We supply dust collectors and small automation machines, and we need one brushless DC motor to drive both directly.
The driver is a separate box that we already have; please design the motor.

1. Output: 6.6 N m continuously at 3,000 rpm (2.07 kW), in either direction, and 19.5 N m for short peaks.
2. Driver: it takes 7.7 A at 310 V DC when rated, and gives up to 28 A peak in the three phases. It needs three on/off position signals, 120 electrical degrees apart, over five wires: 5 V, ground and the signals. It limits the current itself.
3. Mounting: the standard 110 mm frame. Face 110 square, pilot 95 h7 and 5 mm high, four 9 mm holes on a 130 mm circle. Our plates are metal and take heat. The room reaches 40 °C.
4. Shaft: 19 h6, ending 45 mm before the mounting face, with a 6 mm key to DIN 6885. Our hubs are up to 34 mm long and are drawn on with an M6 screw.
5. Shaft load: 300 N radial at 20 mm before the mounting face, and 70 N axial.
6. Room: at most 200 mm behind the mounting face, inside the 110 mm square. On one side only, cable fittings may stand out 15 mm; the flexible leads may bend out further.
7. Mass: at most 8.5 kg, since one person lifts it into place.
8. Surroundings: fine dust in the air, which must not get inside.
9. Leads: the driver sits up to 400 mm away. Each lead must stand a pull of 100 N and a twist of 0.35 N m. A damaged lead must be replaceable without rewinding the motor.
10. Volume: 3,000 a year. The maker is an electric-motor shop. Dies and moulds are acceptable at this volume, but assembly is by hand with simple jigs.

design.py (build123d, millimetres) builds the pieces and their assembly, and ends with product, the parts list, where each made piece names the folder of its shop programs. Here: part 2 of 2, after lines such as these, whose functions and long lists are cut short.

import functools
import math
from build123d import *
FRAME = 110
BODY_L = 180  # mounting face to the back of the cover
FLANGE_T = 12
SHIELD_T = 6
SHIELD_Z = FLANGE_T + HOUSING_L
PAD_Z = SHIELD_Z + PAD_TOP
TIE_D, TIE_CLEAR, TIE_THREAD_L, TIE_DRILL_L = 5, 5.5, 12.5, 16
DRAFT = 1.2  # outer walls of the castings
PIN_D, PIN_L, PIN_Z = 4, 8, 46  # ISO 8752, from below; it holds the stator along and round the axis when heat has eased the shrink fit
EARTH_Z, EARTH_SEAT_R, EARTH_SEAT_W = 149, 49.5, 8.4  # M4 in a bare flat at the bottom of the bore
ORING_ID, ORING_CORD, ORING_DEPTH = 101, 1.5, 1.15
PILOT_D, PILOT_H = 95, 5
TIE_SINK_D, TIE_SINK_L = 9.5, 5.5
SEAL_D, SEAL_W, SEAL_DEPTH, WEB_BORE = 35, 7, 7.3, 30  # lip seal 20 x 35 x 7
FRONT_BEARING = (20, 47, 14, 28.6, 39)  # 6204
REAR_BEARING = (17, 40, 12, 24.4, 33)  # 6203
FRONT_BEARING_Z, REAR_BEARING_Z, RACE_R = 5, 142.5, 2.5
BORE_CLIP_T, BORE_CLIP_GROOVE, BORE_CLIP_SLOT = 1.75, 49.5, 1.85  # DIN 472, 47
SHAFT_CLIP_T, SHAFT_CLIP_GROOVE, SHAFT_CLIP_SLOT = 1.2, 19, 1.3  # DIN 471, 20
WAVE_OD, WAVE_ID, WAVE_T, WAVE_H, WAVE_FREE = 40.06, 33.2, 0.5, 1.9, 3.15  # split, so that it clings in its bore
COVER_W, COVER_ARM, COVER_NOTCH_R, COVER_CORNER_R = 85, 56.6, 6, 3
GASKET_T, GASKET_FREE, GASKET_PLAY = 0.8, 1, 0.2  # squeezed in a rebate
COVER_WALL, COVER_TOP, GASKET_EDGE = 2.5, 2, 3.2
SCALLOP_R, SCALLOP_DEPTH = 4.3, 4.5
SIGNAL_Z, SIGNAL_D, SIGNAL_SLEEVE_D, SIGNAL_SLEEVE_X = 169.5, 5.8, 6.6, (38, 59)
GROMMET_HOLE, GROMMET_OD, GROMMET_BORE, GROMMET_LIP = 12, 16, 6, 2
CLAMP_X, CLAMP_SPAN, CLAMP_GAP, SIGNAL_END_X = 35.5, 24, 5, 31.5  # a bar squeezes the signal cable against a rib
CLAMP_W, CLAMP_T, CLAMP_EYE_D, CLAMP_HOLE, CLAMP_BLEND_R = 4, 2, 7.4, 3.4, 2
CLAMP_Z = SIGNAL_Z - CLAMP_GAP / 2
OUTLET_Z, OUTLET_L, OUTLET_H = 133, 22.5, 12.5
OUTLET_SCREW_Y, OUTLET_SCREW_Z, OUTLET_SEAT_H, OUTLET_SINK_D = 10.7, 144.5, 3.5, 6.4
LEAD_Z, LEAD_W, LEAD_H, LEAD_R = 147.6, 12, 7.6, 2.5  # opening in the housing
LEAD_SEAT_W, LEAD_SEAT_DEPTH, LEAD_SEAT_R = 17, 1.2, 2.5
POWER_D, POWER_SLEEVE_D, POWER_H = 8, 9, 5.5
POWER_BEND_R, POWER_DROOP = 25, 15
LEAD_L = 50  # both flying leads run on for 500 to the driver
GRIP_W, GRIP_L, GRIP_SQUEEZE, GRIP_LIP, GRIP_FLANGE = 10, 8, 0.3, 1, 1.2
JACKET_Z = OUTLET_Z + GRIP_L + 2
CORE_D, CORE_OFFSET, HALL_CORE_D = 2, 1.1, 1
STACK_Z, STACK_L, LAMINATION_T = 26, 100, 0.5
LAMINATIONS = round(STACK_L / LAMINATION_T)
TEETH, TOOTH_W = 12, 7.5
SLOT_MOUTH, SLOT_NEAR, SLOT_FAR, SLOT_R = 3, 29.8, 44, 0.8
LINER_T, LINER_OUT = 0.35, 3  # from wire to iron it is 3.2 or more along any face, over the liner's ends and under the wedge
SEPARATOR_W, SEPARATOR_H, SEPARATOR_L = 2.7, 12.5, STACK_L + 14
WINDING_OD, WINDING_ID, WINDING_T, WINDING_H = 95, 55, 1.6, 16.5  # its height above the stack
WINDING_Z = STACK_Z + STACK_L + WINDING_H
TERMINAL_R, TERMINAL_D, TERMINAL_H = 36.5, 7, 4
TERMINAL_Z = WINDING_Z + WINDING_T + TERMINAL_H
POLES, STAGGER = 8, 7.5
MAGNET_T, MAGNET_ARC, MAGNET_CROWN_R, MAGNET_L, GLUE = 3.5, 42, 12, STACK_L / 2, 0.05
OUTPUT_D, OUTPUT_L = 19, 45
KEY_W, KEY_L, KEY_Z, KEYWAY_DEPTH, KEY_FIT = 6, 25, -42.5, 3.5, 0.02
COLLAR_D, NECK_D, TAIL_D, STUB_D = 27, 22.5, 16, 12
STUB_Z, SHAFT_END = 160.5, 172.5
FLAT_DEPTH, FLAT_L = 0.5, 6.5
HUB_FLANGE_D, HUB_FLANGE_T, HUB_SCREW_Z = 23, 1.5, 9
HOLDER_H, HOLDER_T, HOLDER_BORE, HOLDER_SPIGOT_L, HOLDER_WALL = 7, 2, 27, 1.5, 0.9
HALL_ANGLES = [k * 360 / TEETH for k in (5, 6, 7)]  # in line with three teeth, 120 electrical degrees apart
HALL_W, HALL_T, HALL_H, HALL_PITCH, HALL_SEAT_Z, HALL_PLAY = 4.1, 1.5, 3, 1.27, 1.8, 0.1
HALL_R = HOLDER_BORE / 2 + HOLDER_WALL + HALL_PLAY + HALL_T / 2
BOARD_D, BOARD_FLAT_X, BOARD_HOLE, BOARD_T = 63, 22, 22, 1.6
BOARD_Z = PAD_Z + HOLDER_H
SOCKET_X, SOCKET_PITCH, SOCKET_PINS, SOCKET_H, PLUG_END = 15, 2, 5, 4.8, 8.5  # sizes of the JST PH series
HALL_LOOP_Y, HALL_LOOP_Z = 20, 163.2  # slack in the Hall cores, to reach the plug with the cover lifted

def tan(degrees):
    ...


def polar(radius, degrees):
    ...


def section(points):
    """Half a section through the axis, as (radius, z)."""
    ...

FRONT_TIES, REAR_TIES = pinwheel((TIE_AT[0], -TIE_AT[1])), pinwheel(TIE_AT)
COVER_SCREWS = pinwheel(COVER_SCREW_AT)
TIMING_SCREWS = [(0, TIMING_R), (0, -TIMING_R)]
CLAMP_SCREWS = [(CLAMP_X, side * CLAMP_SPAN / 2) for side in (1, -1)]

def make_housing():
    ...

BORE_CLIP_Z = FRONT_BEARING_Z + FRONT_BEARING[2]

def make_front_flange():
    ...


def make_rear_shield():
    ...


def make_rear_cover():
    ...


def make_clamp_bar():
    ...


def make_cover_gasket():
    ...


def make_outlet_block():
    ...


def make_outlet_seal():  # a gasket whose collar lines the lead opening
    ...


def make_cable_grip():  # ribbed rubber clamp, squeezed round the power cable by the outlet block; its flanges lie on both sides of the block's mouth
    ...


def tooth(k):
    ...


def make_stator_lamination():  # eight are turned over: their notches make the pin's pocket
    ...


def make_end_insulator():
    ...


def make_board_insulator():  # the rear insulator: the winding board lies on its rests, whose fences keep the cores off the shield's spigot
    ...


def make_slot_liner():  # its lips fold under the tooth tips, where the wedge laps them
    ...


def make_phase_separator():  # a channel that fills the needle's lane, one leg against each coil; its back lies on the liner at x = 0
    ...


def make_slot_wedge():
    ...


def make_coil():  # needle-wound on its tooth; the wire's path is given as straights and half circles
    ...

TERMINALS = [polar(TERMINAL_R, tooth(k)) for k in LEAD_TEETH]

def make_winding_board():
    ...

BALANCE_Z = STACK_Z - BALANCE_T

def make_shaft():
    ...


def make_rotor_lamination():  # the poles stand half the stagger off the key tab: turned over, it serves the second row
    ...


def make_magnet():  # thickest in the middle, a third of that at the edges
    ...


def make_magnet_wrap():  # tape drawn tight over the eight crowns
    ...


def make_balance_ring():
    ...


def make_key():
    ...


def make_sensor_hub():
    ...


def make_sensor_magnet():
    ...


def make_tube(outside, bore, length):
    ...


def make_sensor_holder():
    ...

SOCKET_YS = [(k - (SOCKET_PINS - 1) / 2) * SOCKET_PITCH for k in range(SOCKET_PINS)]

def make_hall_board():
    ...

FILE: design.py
def make_hall_sensor():  # TO-92S, its branded face toward -x
    with BuildPart() as sensor:
        Box(HALL_T, HALL_W, HALL_H, align=(Align.CENTER, Align.CENTER, Align.MIN))
        chamfer(sensor.edges().filter_by(Axis.Z).group_by(Axis.X)[0], 0.6)
        with BuildSketch(Plane.XY.offset(HALL_H)):
            with GridLocations(0, HALL_PITCH, 1, 3):
                Rectangle(0.4, 0.4)
        extrude(amount=HOLDER_H - HALL_SEAT_Z - HALL_H + BOARD_T + 1)
    return sensor.part


def plug_outline(play):
    with BuildSketch(Plane.YZ) as sketch:
        with Locations((0, SOCKET_H / 2)):
            Rectangle(10.4 + play, 3.4 + play)
            with Locations((0, 1.7)):  # key
                Rectangle(5 + play, 1.4 + play)
    return sketch.sketch


def make_hall_socket():
    with BuildPart() as socket:
        with Locations((-1.35, 0, 0)):
            Box(7.6, 11.9, SOCKET_H, align=(Align.MIN, Align.CENTER, Align.MIN))
        extrude(Pos(1.65, 0, 0) * plug_outline(0), 5, dir=(1, 0, 0), mode=Mode.SUBTRACT)
        with BuildSketch():
            with Locations(*[(0, y) for y in SOCKET_YS]):
                Rectangle(0.5, 0.5)
        extrude(amount=-3.4)
    return socket.part


def make_hall_plug():
    with BuildPart() as plug:
        extrude(Pos(1.65, 0, 0) * plug_outline(0.04), PLUG_END - 1.65, dir=(1, 0, 0))
        with Locations((PLUG_END - 0.5, 0, SOCKET_H / 2)):  # finger grip
            Box(1, 11.8, 3.4)
    return plug.part


# ---------------------------------------------------------------- Standard parts
def make_inner_ring(bearing):
    bore, _, width, inner, _ = bearing
    with BuildPart() as ring:
        add(make_tube(inner, bore, width))
        with Locations((0, 0, width / 2)):  # raceway
            Torus(inner / 2 + 1.5, RACE_R + 0.02, mode=Mode.SUBTRACT)
    return ring.part


def make_outer_ring(bearing):  # balls, cage and seals are one with it
    _, outside, width, inner, land = bearing
    r, gap, step = outside / 2, inner / 2 + 0.1, land / 2
    with BuildPart() as ring:
        revolve(section([(r, 0), (r, width), (step, width), (step, width - 0.3), (gap, width - 0.3), (gap, 0.3), (step, 0.3), (step, 0)]), Axis.Z)
        with Locations((0, 0, width / 2)):
            Torus(inner / 2 + 1.5, RACE_R)
    return ring.part


def make_bore_circlip(lug=6.4, back=4.4, hole=2.5, gap=7.3):
    outer = BORE_CLIP_GROOVE / 2
    reach, across = outer - lug + hole, gap / 2 + hole
    turn = math.asin(across / reach)
    with BuildPart() as ring:
        with BuildSketch() as flat:
            Circle(outer + back)
            with Locations((0, -0.2 * back)):
                Circle(outer - 0.8 * back, mode=Mode.SUBTRACT)
            with Locations(Rot(0, 0, math.degrees(turn))):
                with Locations((-gap / 4, -outer)):
                    Rectangle(2 * hole + gap / 2, 2 * lug)
            mirror(about=Plane.YZ)
            Circle(outer, mode=Mode.INTERSECT)
            Rectangle(gap, 2 * outer, align=(Align.CENTER, Align.MAX), mode=Mode.SUBTRACT)
            fillet(flat.vertices(), 0.2 * back)
            with Locations(*[(side * across, -reach * math.cos(turn)) for side in (-1, 1)]):
                Circle(hole / 2, mode=Mode.SUBTRACT)
        extrude(amount=BORE_CLIP_T)
    return ring.part


def make_shaft_circlip(lug=4, back=2.6, hole=2, gap=3.6):
    inner, across = SHAFT_CLIP_GROOVE / 2, (gap + lug) / 2
    with BuildPart() as ring:
        with BuildSketch() as flat:
            with Locations((0, 0.2 * back)):
                Circle(inner + 0.8 * back)
            with Locations((-across, -0.6 * inner), (across, -0.6 * inner)):
                Rectangle(lug, inner + lug, align=(Align.CENTER, Align.MAX))
            Circle(inner + lug, mode=Mode.INTERSECT)
            Circle(inner, mode=Mode.SUBTRACT)
            Rectangle(gap, inner + 2 * lug, align=(Align.CENTER, Align.MAX), mode=Mode.SUBTRACT)
            fillet(flat.vertices(), 0.15 * back)
            down = math.sqrt((inner + lug - hole) ** 2 - across**2)
            with Locations((-across, -down), (across, -down)):
                Circle(hole / 2, mode=Mode.SUBTRACT)
        extrude(amount=SHAFT_CLIP_T)
    return ring.part


def make_wave_washer():
    wave = (WAVE_H - WAVE_T) / 2
    rims = [Edge.make_spline([(*polar(d / 2, a), wave + wave * math.cos(math.radians(3 * a))) for a in range(0, 360, 10)], periodic=True) for d in (WAVE_ID, WAVE_OD)]
    with BuildPart() as washer:
        extrude(Face.make_surface_from_curves(*rims), amount=WAVE_T, dir=(0, 0, 1))
    return washer.part


def make_shaft_seal():
    r, room = FRONT_BEARING[0] / 2, (SEAL_D - FRONT_BEARING[0]) / 2
    case = [(0.93, 0), (1, 0.1), (1, 0.9), (0.93, 1), (0.76, 1), (0.72, 0.95), (0.72, 0.28)]
    lip = [(0.3, 0.28), (0.25, 0.42), (0.3, 0.56), (0.41, 0.62), (0.41, 0.7), (0.3, 0.76), (0.36, 0.8), (0.36, 0.88), (0.3, 0.95), (0.23, 0.95), (0, 0.72), (0.205, 0.28), (0.22, 0)]
    with BuildPart() as seal:
        revolve(section([(r + a * room, b * SEAL_W) for a, b in case] + [(r + a * SEAL_W, b * SEAL_W) for a, b in lip]), Axis.Z)
    return seal.part


def make_o_ring():
    with BuildPart() as ring:
        Torus((ORING_ID + ORING_CORD) / 2, ORING_CORD / 2)
    return ring.part


def make_grommet():
    r, hole, bore = GROMMET_OD / 2, GROMMET_HOLE / 2, GROMMET_BORE / 2
    inner = -COVER_WALL - 0.1
    with BuildPart() as grommet:
        revolve(section([(bore, GROMMET_LIP, 0.4), (r, GROMMET_LIP, 0.8), (r, 0, 0.8), (hole, 0), (hole, inner), (r, inner, 0.8),
                         (r, inner - GROMMET_LIP, 0.8), (bore, inner - GROMMET_LIP, 0.4)]), Axis.Z)
    return grommet.part


def make_power_sleeve():  # heat-shrink tube over the lead, which comes along +x and turns to +y
    with BuildPart() as sleeve:
        with BuildSketch(Plane.YZ):
            Circle(POWER_SLEEVE_D / 2)
            Circle(POWER_D / 2 + 0.05, mode=Mode.SUBTRACT)
        revolve(axis=Axis((0, POWER_BEND_R, 0), (0, 0, 1)), revolution_arc=90)
        extrude(sleeve.faces().sort_by(Axis.Y)[-1], LEAD_L - POWER_BEND_R - 1)
    return sleeve.part


def make_spring_pin(wall=0.8, taper=0.75, slot=0.48):
    with BuildPart() as pin:
        Cylinder(PIN_D / 2, PIN_L, align=(Align.CENTER, Align.CENTER, Align.MAX))
        chamfer(pin.edges().filter_by(GeomType.CIRCLE), taper, wall / 2)
        Hole(PIN_D / 2 - wall)
        Box(PIN_D, slot, PIN_L, align=(Align.MIN, Align.CENTER, Align.MAX), mode=Mode.SUBTRACT)
    return pin.part


def make_phase_terminal():  # tapped M3 right through
    with BuildPart() as terminal:
        Cylinder(TERMINAL_D / 2, TERMINAL_H, align=(Align.CENTER, Align.CENTER, Align.MIN))
        chamfer(terminal.edges().group_by(Axis.Z)[-1], 0.3)
        Hole(1.5)
    return terminal.part


LUG_T, LUG_END, LUG_TUBE, LUG_PALM, LUG_BEND = 1.6, 14, 4.2, 8, 30
EYE_T, EYE_END, EYE_TUBE = 0.75, 11, 3.3
LOCK_T, EARTH_LOCK_T = 0.8, 0.9
LUG_BARREL = Pos(LUG_PALM / 2, 0, LUG_T) * Rot(0, -LUG_BEND, 0) * Pos(-LUG_PALM / 2, 0, -LUG_T)  # bent up at the end of the palm


def make_earth_lug(barrel=7):
    with BuildPart() as lug:
        with BuildSketch():
            Circle(LUG_PALM / 2)
            Rectangle(LUG_PALM / 2, LUG_PALM, align=(Align.MIN, Align.CENTER))
            Circle(4.3 / 2, mode=Mode.SUBTRACT)
        extrude(amount=LUG_T)
        with BuildSketch(Plane.YZ.offset(LUG_PALM / 2)):
            with Locations((0, LUG_T / 2)):
                RectangleRounded(LUG_PALM - 0.2, LUG_T - 0.1, 0.2 * LUG_T)
        tube = Plane(LUG_BARREL * Plane.YZ.offset(LUG_END - barrel).location * Pos(0, LUG_TUBE / 2))
        with BuildSketch(tube):
            RectangleRounded(LUG_TUBE - 0.1, LUG_TUBE - 0.1, LUG_TUBE / 2 - 0.1)
        loft()
        for diameter, mode in ((LUG_TUBE, Mode.ADD), (2.6, Mode.SUBTRACT)):
            with BuildSketch(tube):
                Circle(diameter / 2)
            extrude(amount=barrel, mode=mode)
    return lug.part


def make_phase_lug(eye=6, barrel=5):
    with BuildPart() as lug:
        with BuildSketch():
            Circle(eye / 2)
            Rectangle(EYE_END - barrel + 0.6, 0.85 * EYE_TUBE, align=(Align.MIN, Align.CENTER))
            Circle(3.2 / 2, mode=Mode.SUBTRACT)
        extrude(amount=EYE_T)
        with BuildSketch(Plane.YZ.offset(EYE_END)):
            with Locations((0, EYE_TUBE / 2 + 0.02)):
                Circle(EYE_TUBE / 2)
                Circle(EYE_TUBE / 2 - 0.7, mode=Mode.SUBTRACT)
        extrude(amount=-barrel)
    return lug.part


def make_screw(d, length, head, height, crown, key=0):
    """A screw with a hexagon socket of that key, or else a cross recess. crown: radius and height of each point along the head's rounded top."""
    r, tip = d / 2, 0.12 * d
    with BuildPart() as screw:
        revolve(section([(0, -length), (r - tip, -length), (r, tip - length), (r, 0), (head / 2, 0), *crown, (0, height)]), Axis.Z)
        with BuildSketch(Plane.XY.offset(height)):
            if key:
                RegularPolygon(key / 2, 6, major_radius=False)
            else:
                Rectangle(d, 0.2 * d)
                Rectangle(0.2 * d, d)
        extrude(amount=-0.55 * height, mode=Mode.SUBTRACT)
    return screw.part


def make_cap_screw(d, length, head, key):  # ISO 4762, its head knurled
    with BuildPart() as screw:
        add(make_screw(d, length, head, d, [(head / 2, 0.9 * d), (0.45 * head, d)], key))
        with BuildSketch(Plane.XY.offset(0.15 * d)):
            with PolarLocations(head / 2, 36):
                RegularPolygon(0.15, 4)
        extrude(amount=d, mode=Mode.SUBTRACT)
    return screw.part


def make_pan_screw(length):  # ISO 7045 M3
    return make_screw(3, length, 5.6, 2.4, [(2.8, 1.1), (2.4, 1.9), (1.6, 2.4)])


def make_earth_screw():  # ISO 7380 M4
    return make_screw(4, 8, 7.6, 2.2, [(3.8, 0.35), (3.4, 0.9), (2.6, 1.7), (1.55, 2.2)], 2.5)


def make_terminal_screw():  # ISO 7380 M3
    return make_screw(3, 5, 5.7, 1.65, [(2.85, 0.25), (2.6, 0.66), (1.95, 1.25), (1.17, 1.65)], 2)


def make_set_screw():  # ISO 4026 M3
    with BuildPart() as screw:
        revolve(section([(0, -4), (1.15, -4), (1.5, -3.65), (1.5, 0), (0, 0)]), Axis.Z)
        with BuildSketch():
            RegularPolygon(0.75, 6, major_radius=False)
        extrude(amount=-1.5, mode=Mode.SUBTRACT)
    return screw.part


# ---------------------------------------------------------------- Places
MOTOR = Location((0, 0, FRAME / 2), (90, 0, 0))
OVER = Rot(180, 0, 0)
TO_RIGHT, TO_TOP = Rot(0, 90, 0), Rot(-90, 0, 0)


def at(z, turn=0, xy=(0, 0)):
    return MOTOR * Pos(*xy, z) * Rot(0, 0, turn)


def on_side(x, y, z):
    """On the right-hand band, with x to the rear and z outward."""
    return MOTOR * Location(Plane((x, y, z), (0, 0, 1), (1, 0, 0)))


def way(vector):
    x, y, z = vector
    return [round(x, 4), round(-z, 4), round(y, 4)]


def spot(point):
    x, y, z = way(point)
    return [x, y, z + FRAME / 2]


def cable(d, finish, points, radius):
    """A cable along straight runs between the points, with bends of that radius."""
    points = [Vector(p) for p in points]
    runs = [(b - a).normalized() for a, b in zip(points, points[1:])]
    through = [(points[0], runs[0])]
    for corner, a, b in zip(points[1:], runs, runs[1:]):
        half = a.get_angle(b) / 2
        middle = corner + (b - a).normalized() * radius * (1 / math.cos(math.radians(half)) - 1)
        through += [(corner - a * radius * tan(half), a), (middle, (a + b).normalized()), (corner + b * radius * tan(half), b)]
    through.append((points[-1], runs[-1]))
    kept = [step for step, after in zip(through, through[1:] + [None]) if after is None or (after[0] - step[0]).length > 0.3]
    return {"d": d, "finish": finish, "through": [["stator", spot(p), way(v)] for p, v in kept]}


if __name__ == "__main__":
    stator_lamination, rotor_lamination, liner, wedge = make_stator_lamination(), make_rotor_lamination(), make_slot_liner(), make_slot_wedge()
    coil, separator, magnet, wrap, balance_ring, sensor = make_coil(), make_phase_separator(), make_magnet(), make_magnet_wrap(), make_balance_ring(), make_hall_sensor()
    tie_screw, cover_screw = make_cap_screw(TIE_D, 16, 8.5, 4), make_cap_screw(4, 20, 7, 3)
    short_screw, board_screw, board_washer, o_ring = make_pan_screw(8), make_pan_screw(16), make_tube(7, 3.2, 0.5), make_o_ring()
    terminal, phase_lug, terminal_washer, terminal_screw = make_phase_terminal(), make_phase_lug(), make_tube(6.2, 3.1, LOCK_T), make_terminal_screw()

    stack_end, slots, half = STACK_Z + STACK_L, [tooth(k + 0.5) for k in range(TEETH)], LAMINATIONS // 2
    liner_z, separator_z = STACK_Z - LINER_OUT, STACK_Z - (SEPARATOR_L - STACK_L) / 2
    sheets = [STACK_Z + k * LAMINATION_T for k in range(LAMINATIONS)]
    pinned = [z for z in sheets if PIN_Z - PIN_D / 2 <= z < PIN_Z + PIN_D / 2]
    rows = [(STACK_Z, STAGGER / 2), (STACK_Z + MAGNET_L, -STAGGER / 2)]
    lug_aims = (-5, -57, 57)  # where the barrels of U, V and W point
    earth = Location(Plane((0, -EARTH_SEAT_R, EARTH_Z), (1, 0, 0), (0, 1, 0)))
    board_top = BOARD_Z + BOARD_T
    wall_x = COVER_W / 2 - (SIGNAL_Z - PAD_Z) * tan(DRAFT)
    power_x = FRAME / 2 + POWER_H
    droop = Vector(*polar(1, -POWER_DROOP), 0)

    assembly = Compound(children=[
        at(FLANGE_T) * make_housing(),  # Housing-1
        at(0) * make_front_flange(),  # Front flange-1
        at(SHIELD_Z) * make_rear_shield(),  # Rear shield-1
        at(PAD_Z) * make_rear_cover(),  # Rear cover-1
        at(PAD_Z + GASKET_T - GASKET_FREE) * make_cover_gasket(),  # Cover gasket-1
        *[at(z) * o_ring for z in (FLANGE_T + ORING_DEPTH / 2, SHIELD_Z - ORING_DEPTH / 2)],  # O-ring
        *[at(TIE_SINK_L, 0, p) * OVER * tie_screw for p in FRONT_TIES],  # Frame screw
        *[at(SHIELD_Z + SHIELD_T, 0, p) * tie_screw for p in REAR_TIES],  # Frame screw
        *[at(BODY_L - SCALLOP_DEPTH, 0, p) * cover_screw for p in COVER_SCREWS],  # Cover screw
        on_side(FRAME / 2, 0, OUTLET_Z) * make_outlet_block(),  # Outlet block-1
        on_side(FRAME / 2 - LEAD_SEAT_DEPTH, 0, LEAD_Z) * make_outlet_seal(),  # Outlet seal-1
        at(OUTLET_Z, -90, (FRAME / 2, 0)) * make_cable_grip(),  # Cable grip-1
        *[on_side(FRAME / 2 + OUTLET_SEAT_H, side * OUTLET_SCREW_Y, OUTLET_SCREW_Z) * short_screw for side in (1, -1)],  # Outlet screw
        MOTOR * Location(Plane((power_x, 0, OUTLET_Z - GRIP_LIP), (0, 0, -1), Vector(0, 0, -1).cross(droop))) * make_power_sleeve(),  # Power sleeve-1
        *[(at(z + LAMINATION_T) * OVER if z in pinned else at(z)) * stator_lamination for z in sheets],  # Stator lamination
        at(PIN_Z, 0, (0, -FRAME / 2)) * TO_TOP * OVER * make_spring_pin(),  # Stator pin-1
        at(STACK_Z) * OVER * make_end_insulator(),  # End insulator-1
        at(stack_end) * make_board_insulator(),  # Board insulator-1
        *[at(liner_z, a) * liner for a in slots],  # Slot liner
        *[at(liner_z, a) * Location(Plane((SLOT_NEAR + LINER_T, 0, 0), (0, 0, 1), (1, 0, 0))) * wedge for a in slots],  # Slot wedge
        *[at(separator_z, a, polar(SLOT_FAR - LINER_T, a)) * separator for a in slots],  # Phase separator
        *[at(STACK_Z, tooth(k)) * coil for k in range(TEETH)],  # Coil
        at(WINDING_Z) * make_winding_board(),  # Winding board-1
        *[at(WINDING_Z + WINDING_T, 0, p) * terminal for p in TERMINALS],  # Phase terminal
        *[at(TERMINAL_Z, aim, p) * phase_lug for aim, p in zip(lug_aims, TERMINALS)],  # Phase lug
        *[at(TERMINAL_Z + EYE_T, 0, p) * terminal_washer for p in TERMINALS],  # Terminal washer
        *[at(TERMINAL_Z + EYE_T + LOCK_T, 0, p) * terminal_screw for p in TERMINALS],  # Terminal screw
        MOTOR * earth * make_earth_lug(),  # Earth lug-1
        MOTOR * earth * Pos(0, 0, LUG_T) * make_tube(7.6, 4.1, EARTH_LOCK_T),  # Lock washer-1
        MOTOR * earth * Pos(0, 0, LUG_T + EARTH_LOCK_T) * make_earth_screw(),  # Earth screw-1
        at(0) * make_shaft(),  # Shaft-1
        MOTOR * Location(Plane((0, OUTPUT_D / 2 - KEYWAY_DEPTH, KEY_Z + KEY_L / 2), (0, 0, 1), (0, 1, 0))) * make_key(),  # Key-1
        *[at(STACK_Z + k * LAMINATION_T) * rotor_lamination for k in range(half)],  # Rotor lamination
        *[at(STACK_Z + (k + 1) * LAMINATION_T) * Rot(0, 180, 0) * rotor_lamination for k in range(half, LAMINATIONS)],  # Rotor lamination
        *[at(z, turn + k * 360 / POLES) * magnet for z, turn in rows for k in range(POLES)],  # Magnet
        *[at(z, turn) * wrap for z, turn in rows],  # Magnet wrap
        *[at(z) * balance_ring for z in (BALANCE_Z, stack_end)],  # Balance ring
        at(FRONT_BEARING_Z) * make_inner_ring(FRONT_BEARING),  # Front bearing inner ring-1
        at(FRONT_BEARING_Z) * make_outer_ring(FRONT_BEARING),  # Front bearing outer ring-1
        at(REAR_BEARING_Z) * make_inner_ring(REAR_BEARING),  # Rear bearing inner ring-1
        at(REAR_BEARING_Z) * make_outer_ring(REAR_BEARING),  # Rear bearing outer ring-1
        at(BORE_CLIP_Z) * make_bore_circlip(),  # Bore circlip-1
        at(FRONT_BEARING_Z - SHAFT_CLIP_T) * make_shaft_circlip(),  # Shaft circlip-1
        at(REAR_BEARING_Z + REAR_BEARING[2]) * make_wave_washer(),  # Wave washer-1
        at(SEAL_DEPTH - PILOT_H - SEAL_W) * make_shaft_seal(),  # Shaft seal-1
        at(STUB_Z) * make_sensor_hub(),  # Sensor hub-1
        at(STUB_Z + HUB_FLANGE_T) * make_sensor_magnet(),  # Sensor magnet-1
        at(STUB_Z + HUB_SCREW_Z, 0, (0, STUB_D / 2 - FLAT_DEPTH + 4)) * TO_TOP * make_set_screw(),  # Set screw-1
        at(PAD_Z) * make_sensor_holder(),  # Sensor holder-1
        at(BOARD_Z) * make_hall_board(),  # Hall board-1
        *[at(PAD_Z + HALL_SEAT_Z, a, polar(HALL_R, a)) * sensor for a in HALL_ANGLES],  # Hall sensor
        at(board_top, 0, (SOCKET_X, 0)) * make_hall_socket(),  # Hall socket-1
        at(board_top, 0, (SOCKET_X, 0)) * make_hall_plug(),  # Hall plug-1
        *[at(board_top, 0, p) * board_washer for p in TIMING_SCREWS],  # Board washer
        *[at(board_top + 0.5, 0, p) * board_screw for p in TIMING_SCREWS],  # Board screw
        at(SIGNAL_Z, 0, (wall_x, 0)) * TO_RIGHT * make_grommet(),  # Signal grommet-1
        at(SIGNAL_Z, 0, (SIGNAL_SLEEVE_X[0], 0)) * TO_RIGHT * make_tube(SIGNAL_SLEEVE_D, SIGNAL_D + 0.05, SIGNAL_SLEEVE_X[1] - SIGNAL_SLEEVE_X[0]),  # Signal sleeve-1
        at(CLAMP_Z - CLAMP_T, 0, (CLAMP_X, 0)) * make_clamp_bar(),  # Clamp bar-1
        *[at(CLAMP_Z - CLAMP_T, 0, p) * OVER * short_screw for p in CLAMP_SCREWS],  # Clamp screw
    ])

    def copies(name, count, first=1):
        return [f"{name}-{k}" for k in range(first, first + count)]

    stator_stack, rotor_stack = copies("Stator lamination", LAMINATIONS), copies("Rotor lamination", LAMINATIONS)
    coils, liners, wedges, magnets = copies("Coil", TEETH), copies("Slot liner", TEETH), copies("Slot wedge", TEETH), copies("Magnet", 2 * POLES)
    separators, terminals = copies("Phase separator", TEETH), copies("Phase terminal", 3)
    REAR, FRONT, RIGHT, TOP, BELOW = way((0, 0, 1)), way((0, 0, -1)), way((1, 0, 0)), way((0, 1, 0)), way((0, -1, 0))

    def put(names, source=None, travel=0):
        return {"put": [names] if isinstance(names, str) else names, **({"from": source, "travel": travel} if source else {})}

    bend = 3 * CORE_D + 0.05
    core_z = JACKET_Z + bend
    power_corner = Vector(power_x, 0, OUTLET_Z - GRIP_LIP - POWER_BEND_R)
    phase_barrels = [Pos(*p, TERMINAL_Z) * Rot(0, 0, aim) * Pos(EYE_END, 0, EYE_TUBE / 2) for aim, p in zip(lug_aims, TERMINALS)]
    earth_barrel = earth * LUG_BARREL * Pos(LUG_END, 0, LUG_TUBE / 2)

    def power_core(colour, side, barrel, straight, far=False):
        """From the jacket through the lead opening to a lug's barrel. The two far ones run round inside the fences."""
        x, y = power_x + (CORE_OFFSET if far else -CORE_OFFSET), side * CORE_OFFSET
        corners = [(x, side * 3.6), (44.2, side * 3.6), polar(44, side * 28), polar(43.5, side * 48)] if far else [(x, y)]
        return cable(CORE_D, colour, [(x, y, JACKET_Z), *[(*p, core_z) for p in corners], (barrel * Pos(straight, 0, 0)).position, barrel.position], bend)

    def hall_core(y, colour):
        radius, start, z = 3.1 * HALL_CORE_D, SOCKET_X + PLUG_END, board_top + SOCKET_H / 2
        lane = y * HALL_CORE_D / SOCKET_PITCH
        x = start + radius + 2 * HALL_CORE_D - lane
        back = x - radius
        return cable(HALL_CORE_D, colour, [(start, y, z), (x, y, z), (x, HALL_LOOP_Y, z), (x, HALL_LOOP_Y, HALL_LOOP_Z), (back, lane, HALL_LOOP_Z),
                                           (back, lane, SIGNAL_Z), (SIGNAL_END_X, lane, SIGNAL_Z)], radius)

    product = {
        "name": "110 mm brushless DC motor, 310 V, 6.6 N m, 3000 rpm",
        "yearly": 3000,
        "pieces": {
            "Housing": {"folder": "housing", "material": "aluminium 6063-T6", "finish": "#262423 paint"},
            "Front flange": {"folder": "front_flange", "material": "aluminium A380", "finish": "#262423 paint"},
            "Rear shield": {"folder": "rear_shield", "material": "aluminium A380", "finish": "#262423 paint"},
            "Rear cover": {"folder": "rear_cover", "material": "aluminium A380", "finish": "#262423 paint"},
            "Cover gasket": {"folder": "cover_gasket", "material": "rubber EPDM", "finish": "black rubber"},
            "Clamp bar": {"folder": "clamp_bar", "material": "mild steel S235", "finish": "zinc steel"},
            "Outlet block": {"folder": "outlet_block", "material": "PA6-GF30 V0", "finish": "black plastic"},
            "Outlet seal": {"folder": "outlet_seal", "material": "rubber EPDM", "finish": "black rubber"},
            "Cable grip": {"folder": "cable_grip", "material": "rubber EPDM", "finish": "black rubber"},
            "Stator lamination": {"folder": "stator_lamination", "material": "electrical steel M400-50A", "finish": "grey steel"},
            "End insulator": {"folder": "end_insulator", "material": "PPS-GF40", "finish": "#b9a47c plastic"},
            "Board insulator": {"folder": "board_insulator", "material": "PPS-GF40", "finish": "#b9a47c plastic"},
            "Winding board": {"folder": "winding_board", "material": "FR4", "finish": "green"},
            "Slot liner": {"folder": "slot_liner", "material": "PET", "finish": "white plastic", "flexible": True},  # class F laminate, PET film between fleeces
            "Slot wedge": {"folder": "slot_wedge", "material": "PET", "finish": "white plastic"},  # likewise
            "Phase separator": {"folder": "phase_separator", "material": "PET", "finish": "white plastic", "flexible": True},  # likewise
            "Coil": {"folder": "coil", "material": "copper", "finish": "copper"},  # enamelled, class H
            "Shaft": {"folder": "shaft", "material": "steel C45", "finish": "bright steel"},
            "Rotor lamination": {"folder": "rotor_lamination", "material": "electrical steel M400-50A", "finish": "grey steel"},
            "Balance ring": {"folder": "balance_ring", "material": "brass C360", "finish": "brass"},
            "Sensor hub": {"folder": "sensor_hub", "material": "brass C360", "finish": "brass"},
            "Sensor holder": {"folder": "sensor_holder", "material": "PA6-GF30 V0", "finish": "black plastic"},
            "Hall board": {"folder": "hall_board", "material": "FR4", "finish": "green"},
            "Magnet": {"bought": "arc magnet NdFeB N42SH, R23.5 x 3.5 x 50, 42 degrees", "material": "neodymium", "finish": "nickel", "grams": 18},
            "Magnet wrap": {"bought": "glass-fibre banding tape 0.3 mm, epoxy-impregnated, class H", "material": "glass fibre", "finish": "#d8c98a plastic", "grams": 4.7},
            "Sensor magnet": {"bought": "bonded NdFeB ring magnet 26 x 20 x 5 with a flat in its bore, 8 poles, 150 C", "material": "neodymium", "finish": "dark grey", "grams": 6.5},
            "Hall sensor": {"bought": "Hall latch SS41F, TO-92S, 4.5 to 24 V, 150 C", "material": "epoxy", "finish": "black plastic", "grams": 0.12},
            "Hall socket": {"bought": "keyed board socket, 2.0 mm pitch, 5 pins, 2 A, 125 C", "material": "PA46", "finish": "white plastic", "grams": 0.3},
            "Hall plug": {"bought": "keyed crimp plug, 2.0 mm pitch, 5 pins, 2 A, 125 C", "material": "PA46", "finish": "white plastic", "grams": 0.3},
            "Phase terminal": {"bought": "solder-on screw terminal M3, 7 x 4, 50 A, 150 C", "material": "brass, tinned", "finish": "tin", "grams": 1.1,
                               "threads": [{"male": False, "d": 3, "pitch": 0.5, "from": [0, 0, TERMINAL_H], "to": [0, 0, 0]}]},
            "Phase lug": {"bought": "uninsulated crimp ring lug 1.5 mm2, M3, 19 A", "material": "copper, tinned", "finish": "tin", "grams": 0.4},
            "Terminal screw": {"bought": "ISO7380 M3x5"},
            "Terminal washer": {"bought": "spring lock washer M3, DIN 127 B, 3.1 x 6.2 x 0.8", "material": "spring steel", "finish": "zinc steel", "grams": 0.12},
            "Earth lug": {"bought": "bare ring terminal 2.5 mm2, M4, angled 30 degrees", "material": "copper, tinned", "finish": "tin", "grams": 1.2},
            "Stator pin": {"bought": "slotted spring pin ISO 8752 4 x 8, heavy duty, 11.24 kN", "material": "spring steel", "finish": "blackened spring steel", "grams": 0.45},
            "Front bearing inner ring": {"bought": "BEARING 6204"},
            "Front bearing outer ring": {"bought": "BEARING 6204"},
            "Rear bearing inner ring": {"bought": "BEARING 6203"},
            "Rear bearing outer ring": {"bought": "BEARING 6203"},
            "Bore circlip": {"bought": "bore circlip DIN 472 47 x 1.75, groove 49.5 x 1.85", "material": "spring steel", "finish": "blackened spring steel", "grams": 6.5, "flexible": True},
            "Shaft circlip": {"bought": "shaft circlip DIN 471 20 x 1.2, groove 19 x 1.3", "material": "spring steel", "finish": "blackened spring steel", "grams": 1.3, "flexible": True},
            "Wave washer": {"bought": "split wave spring washer for bearing 6203, clinging in a 40 bore, 70 N", "material": "spring steel", "finish": "bright steel", "grams": 1.4, "flexible": True},
            "Shaft seal": {"bought": "rotary shaft seal 20 x 35 x 7, type A, fkm", "material": "rubber", "finish": "black rubber", "grams": 10},
            "O-ring": {"bought": "ORING 101x1.5", "material": "rubber EPDM"},
            "Key": {"bought": "parallel key DIN6885 A 6 x 6 x 25, steel C45", "material": "steel C45", "finish": "bright steel", "grams": 6.7},
            "Frame screw": {"bought": "ISO4762 M5x16", "finish": "blackened steel"},
            "Cover screw": {"bought": "ISO4762 M4x20", "finish": "blackened steel"},
            "Outlet screw": {"bought": "ISO7045 M3x8"},
            "Clamp screw": {"bought": "ISO7045 M3x8"},
            "Board screw": {"bought": "ISO7045 M3x16"},
            "Board washer": {"bought": "ISO7089 M3"},
            "Earth screw": {"bought": "ISO7380 M4x8"},
            "Lock washer": {"bought": "spring lock washer M4, DIN 127 B, 4.1 x 7.6 x 0.9", "material": "spring steel", "finish": "zinc steel", "grams": 0.2},
            "Set screw": {"bought": "ISO4026 M3x4"},
            "Signal grommet": {"bought": "rubber grommet for a 12 mm hole, 12 x 6, 2.5 mm panel", "material": "rubber EPDM", "finish": "black rubber", "grams": 1.1, "flexible": True},
            "Signal sleeve": {"bought": "heat-shrink sleeve 6.4 mm, 21 long", "material": "rubber", "finish": "black rubber", "grams": 0.3},  # polyolefin, tight on its cable

            "Power sleeve": {"bought": "heat-shrink sleeve 9.5 mm, 63 long", "material": "rubber", "finish": "black rubber", "grams": 1},  # likewise
        },
        "bodies": {
            "stator": ["Housing-1"],
            "rotor": ["Shaft-1", "Key-1", *rotor_stack, *magnets, *copies("Magnet wrap", 2), *copies("Balance ring", 2), "Front bearing inner ring-1",
                      "Rear bearing inner ring-1", "Shaft circlip-1", "Sensor hub-1", "Sensor magnet-1", "Set screw-1"],
        },
        # Screws without a lock washer are set with medium threadlocker, and sealant closes the two holes in the underside; only the threads stand here
        "joins": [
            *[[a, b, "glue"] for stack in (stator_stack, rotor_stack) for a, b in zip(stack, stack[1:])],  # bonding varnish
            *[[name, "Housing-1", "press"] for name in stator_stack],  # shrunk in and keyed
            ["Stator pin-1", "Housing-1", "press"],
            *[[name, "Shaft-1", "press"] for name in (*rotor_stack, *copies("Balance ring", 2), "Key-1", "Front bearing inner ring-1", "Rear bearing inner ring-1")],
            ["End insulator-1", stator_stack[0], "glue"], ["Board insulator-1", stator_stack[-1], "glue"],  # impregnating varnish
            *[[name, stator_stack[half], "glue"] for name in liners],
            *[[a, b, "glue"] for strips in (wedges, separators) for a, b in zip(strips, liners)],
            *[[name, cap, "linked"] for name in coils for cap in ("End insulator-1", "Board insulator-1")],  # wound over both and varnished
            *[[name, "Winding board-1", "solder"] for name in (*coils, *terminals)],  # both tails of each coil
            *[[name, rotor_stack[half // 2 + half * (k // POLES)], "glue"] for k, name in enumerate(magnets)],  # bonded all along
            *[[name, f"Magnet wrap-{k // POLES + 1}", "glue"] for k, name in enumerate(magnets)],
            ["Shaft seal-1", "Front flange-1", "press"],
            ["Sensor magnet-1", "Sensor hub-1", "glue"],
            *[[name, other, how] for name in copies("Hall sensor", 3) for other, how in (("Sensor holder-1", "glue"), ("Hall board-1", "solder"))],
            ["Hall socket-1", "Hall board-1", "solder"], ["Hall plug-1", "Hall socket-1", "press"],
            ["Signal sleeve-1", "Signal grommet-1", "press"], ["Wave washer-1", "Rear shield-1", "press"],
            ["Cover gasket-1", "Rear cover-1", "glue"],  # self-adhesive on that side
        ],
        "joints": [{"name": "shaft", "type": "hinge", "on": "stator", "moves": "rotor", "at": spot((0, 0, 0)), "axis": FRONT}],
        "drives": [{"joint": "shaft", "by": ["Coil-1", "Magnet-1"], "rated": 6.6, "peak": 19.5, "speed": 3000 * 6, "brake": False}],
        "tools": [{"on": "Shaft-1", "at": spot((0, 0, -20)), "payload_kg": 30.6}],  # 300 N across the shaft
        # Rails, both from the separate driver, which also holds the fuse, the current limit and the stop contactor:
        #   310 V DC, 7.7 A rated, chopped onto U, V, W: 8.6 A rated, 28 A peak. Power cable 4 x 1.5 mm2, class F cores: U yellow, V green and
        #   W blue to the three terminals of the winding board, whose copper leads through four coils each to the star point;
        #   earth to its own screw in the housing.
        #   5 V, 35 mA for the Hall board. Signal cable 5 x 26 AWG to the keyed plug: pin 1 5 V red, pin 2 ground black,
        #   pin 3 Hall C blue, pin 4 Hall B green and pin 5 Hall A yellow to the driver's Hall inputs.
        #   Turning clockwise seen from the shaft, A is high while U stands above V, B while V stands above W.
        "cables": [
            cable(POWER_D, "black rubber", [(power_x, 0, JACKET_Z), power_corner, power_corner + droop * LEAD_L], POWER_BEND_R),
            power_core("yellow plastic", 1, phase_barrels[0], 9, far=True),
            power_core("green plastic", 1, phase_barrels[1], 9.4),
            power_core("blue plastic", -1, phase_barrels[2], 9.4),
            power_core("#9acd32 plastic", -1, earth_barrel, 7, far=True),
            cable(SIGNAL_D, "black rubber", [(SIGNAL_END_X, 0, SIGNAL_Z), (70, 0, SIGNAL_Z), (FRAME / 2 + LEAD_L, 0, SIGNAL_Z - 4)], 200),
            *[hall_core(y, f"{colour} plastic") for y, colour in zip(SOCKET_YS, ("red", "black", "blue", "green", "yellow"))],
        ],
        "order": [
            put("Housing-1"),
            {"group": "stator", "steps": [
                put(stator_stack[0]), *[put(name, REAR, 3) for name in stator_stack[1:]],
                put("End insulator-1", FRONT, 10), put("Board insulator-1", REAR, 10), put(liners, REAR, 115),
                *[{"put": [name], "in_place": "wound"} for name in coils],
                put(wedges, FRONT, 120), put(separators, FRONT, 125),
                {"group": "terminal ring", "steps": [put("Winding board-1"), put(terminals, REAR, 10)]},
                put("@terminal ring", REAR, 12)]},  # soldered, tested and varnished as one
            put("@stator", REAR, 140), put("Stator pin-1", BELOW, 10),
            put("Outlet seal-1", RIGHT, 10), put("Power sleeve-1", RIGHT, 10), put("Cable grip-1", RIGHT, 10), put("Outlet block-1", RIGHT, 20), put(copies("Outlet screw", 2), RIGHT, 22),
            put("Earth lug-1", REAR, 15), put("Lock washer-1", TOP, 15), put("Earth screw-1", TOP, 15),  # the lugs are crimped on the bench
            put(copies("Phase lug", 3), REAR, 15), put(copies("Terminal washer", 3), REAR, 15), put(copies("Terminal screw", 3), REAR, 15),
            {"group": "rotor", "steps": [
                put("Shaft-1"), put("Balance ring-1", REAR, 150),
                *[put(name, REAR, SHAFT_END - STACK_Z - k * LAMINATION_T + 1) for k, name in enumerate(rotor_stack)],
                put("Balance ring-2", REAR, 50),
                *[put(name, way((*polar(1, rows[k // POLES][1] + k * 360 / POLES), 0)), 10) for k, name in enumerate(magnets)],
                *[{"put": [name], "in_place": "wound"} for name in copies("Magnet wrap", 2)],
                put(["Rear bearing inner ring-1", "Rear bearing outer ring-1"], REAR, 35)]},
            {"group": "front end", "steps": [
                put("Front flange-1"), put(["Front bearing inner ring-1", "Front bearing outer ring-1"], REAR, 25), put("Bore circlip-1", REAR, 10),
                put("@rotor", REAR, 75), put("Shaft circlip-1", FRONT, 55), put("Shaft seal-1", FRONT, 55)]},
            put("O-ring-1", FRONT, 5), put("@front end", FRONT, 170), put(copies("Frame screw", 4), FRONT, 25),
            put("O-ring-2", REAR, 5),
            {"group": "rear end", "steps": [put("Rear shield-1"), put("Wave washer-1", FRONT, 20)]},
            put("@rear end", REAR, 35), put(copies("Frame screw", 4, 5), REAR, 25),
            {"group": "sensor wheel", "steps": [put("Sensor hub-1"), put("Sensor magnet-1", REAR, 15)]},
            put("@sensor wheel", REAR, 15), put("Set screw-1", TOP, 10),
            {"group": "board", "steps": [put("Hall board-1"), put("Hall socket-1", REAR, 10)]},
            {"group": "sensor board", "steps": [put("Sensor holder-1"), put(copies("Hall sensor", 3), REAR, 10), put("@board", REAR, 10)]},
            put("@sensor board", REAR, 20), put(copies("Board washer", 2), REAR, 10), put(copies("Board screw", 2), REAR, 22),  # tightened once the Hall edges meet the line voltages' zeros
            put("Hall plug-1", RIGHT, 10),
            {"group": "cover", "steps": [
                put("Rear cover-1"), put("Signal grommet-1", RIGHT, 10), put("Signal sleeve-1", RIGHT, 20),
                put("Clamp bar-1", FRONT, 15), put(copies("Clamp screw", 2), FRONT, 20), put("Cover gasket-1", FRONT, 10)]},
            put("@cover", REAR, 20), put(copies("Cover screw", 4), REAR, 28),
            put("Key-1", TOP, 10),
        ],
        "show": [{"move": {"shaft": 360}, "seconds": 1.5}, {"move": {"shaft": 1800}, "seconds": 2.5, "steady": True}, {"move": {"shaft": 0}, "seconds": 2.5}],
        "spec": {
            "grams": 7600,
            "volts": 310, "watts": 2070,  # at the shaft, with the flange bolted to metal that takes its heat
            "size": [None, OUTPUT_L + BODY_L, FRAME],
            "mates": [["Front flange-1", "PCD 130"]],
            "loads": [{"on": "Shaft-1", "newtons": 300, "way": [0, 0, -1], "at": spot((0, 0, -20))}, {"on": "Shaft-1", "newtons": 70, "way": REAR, "at": spot((0, 0, -OUTPUT_L))},
                      {"joint": "shaft", "newton_metres": 19.5}],
        },
    }
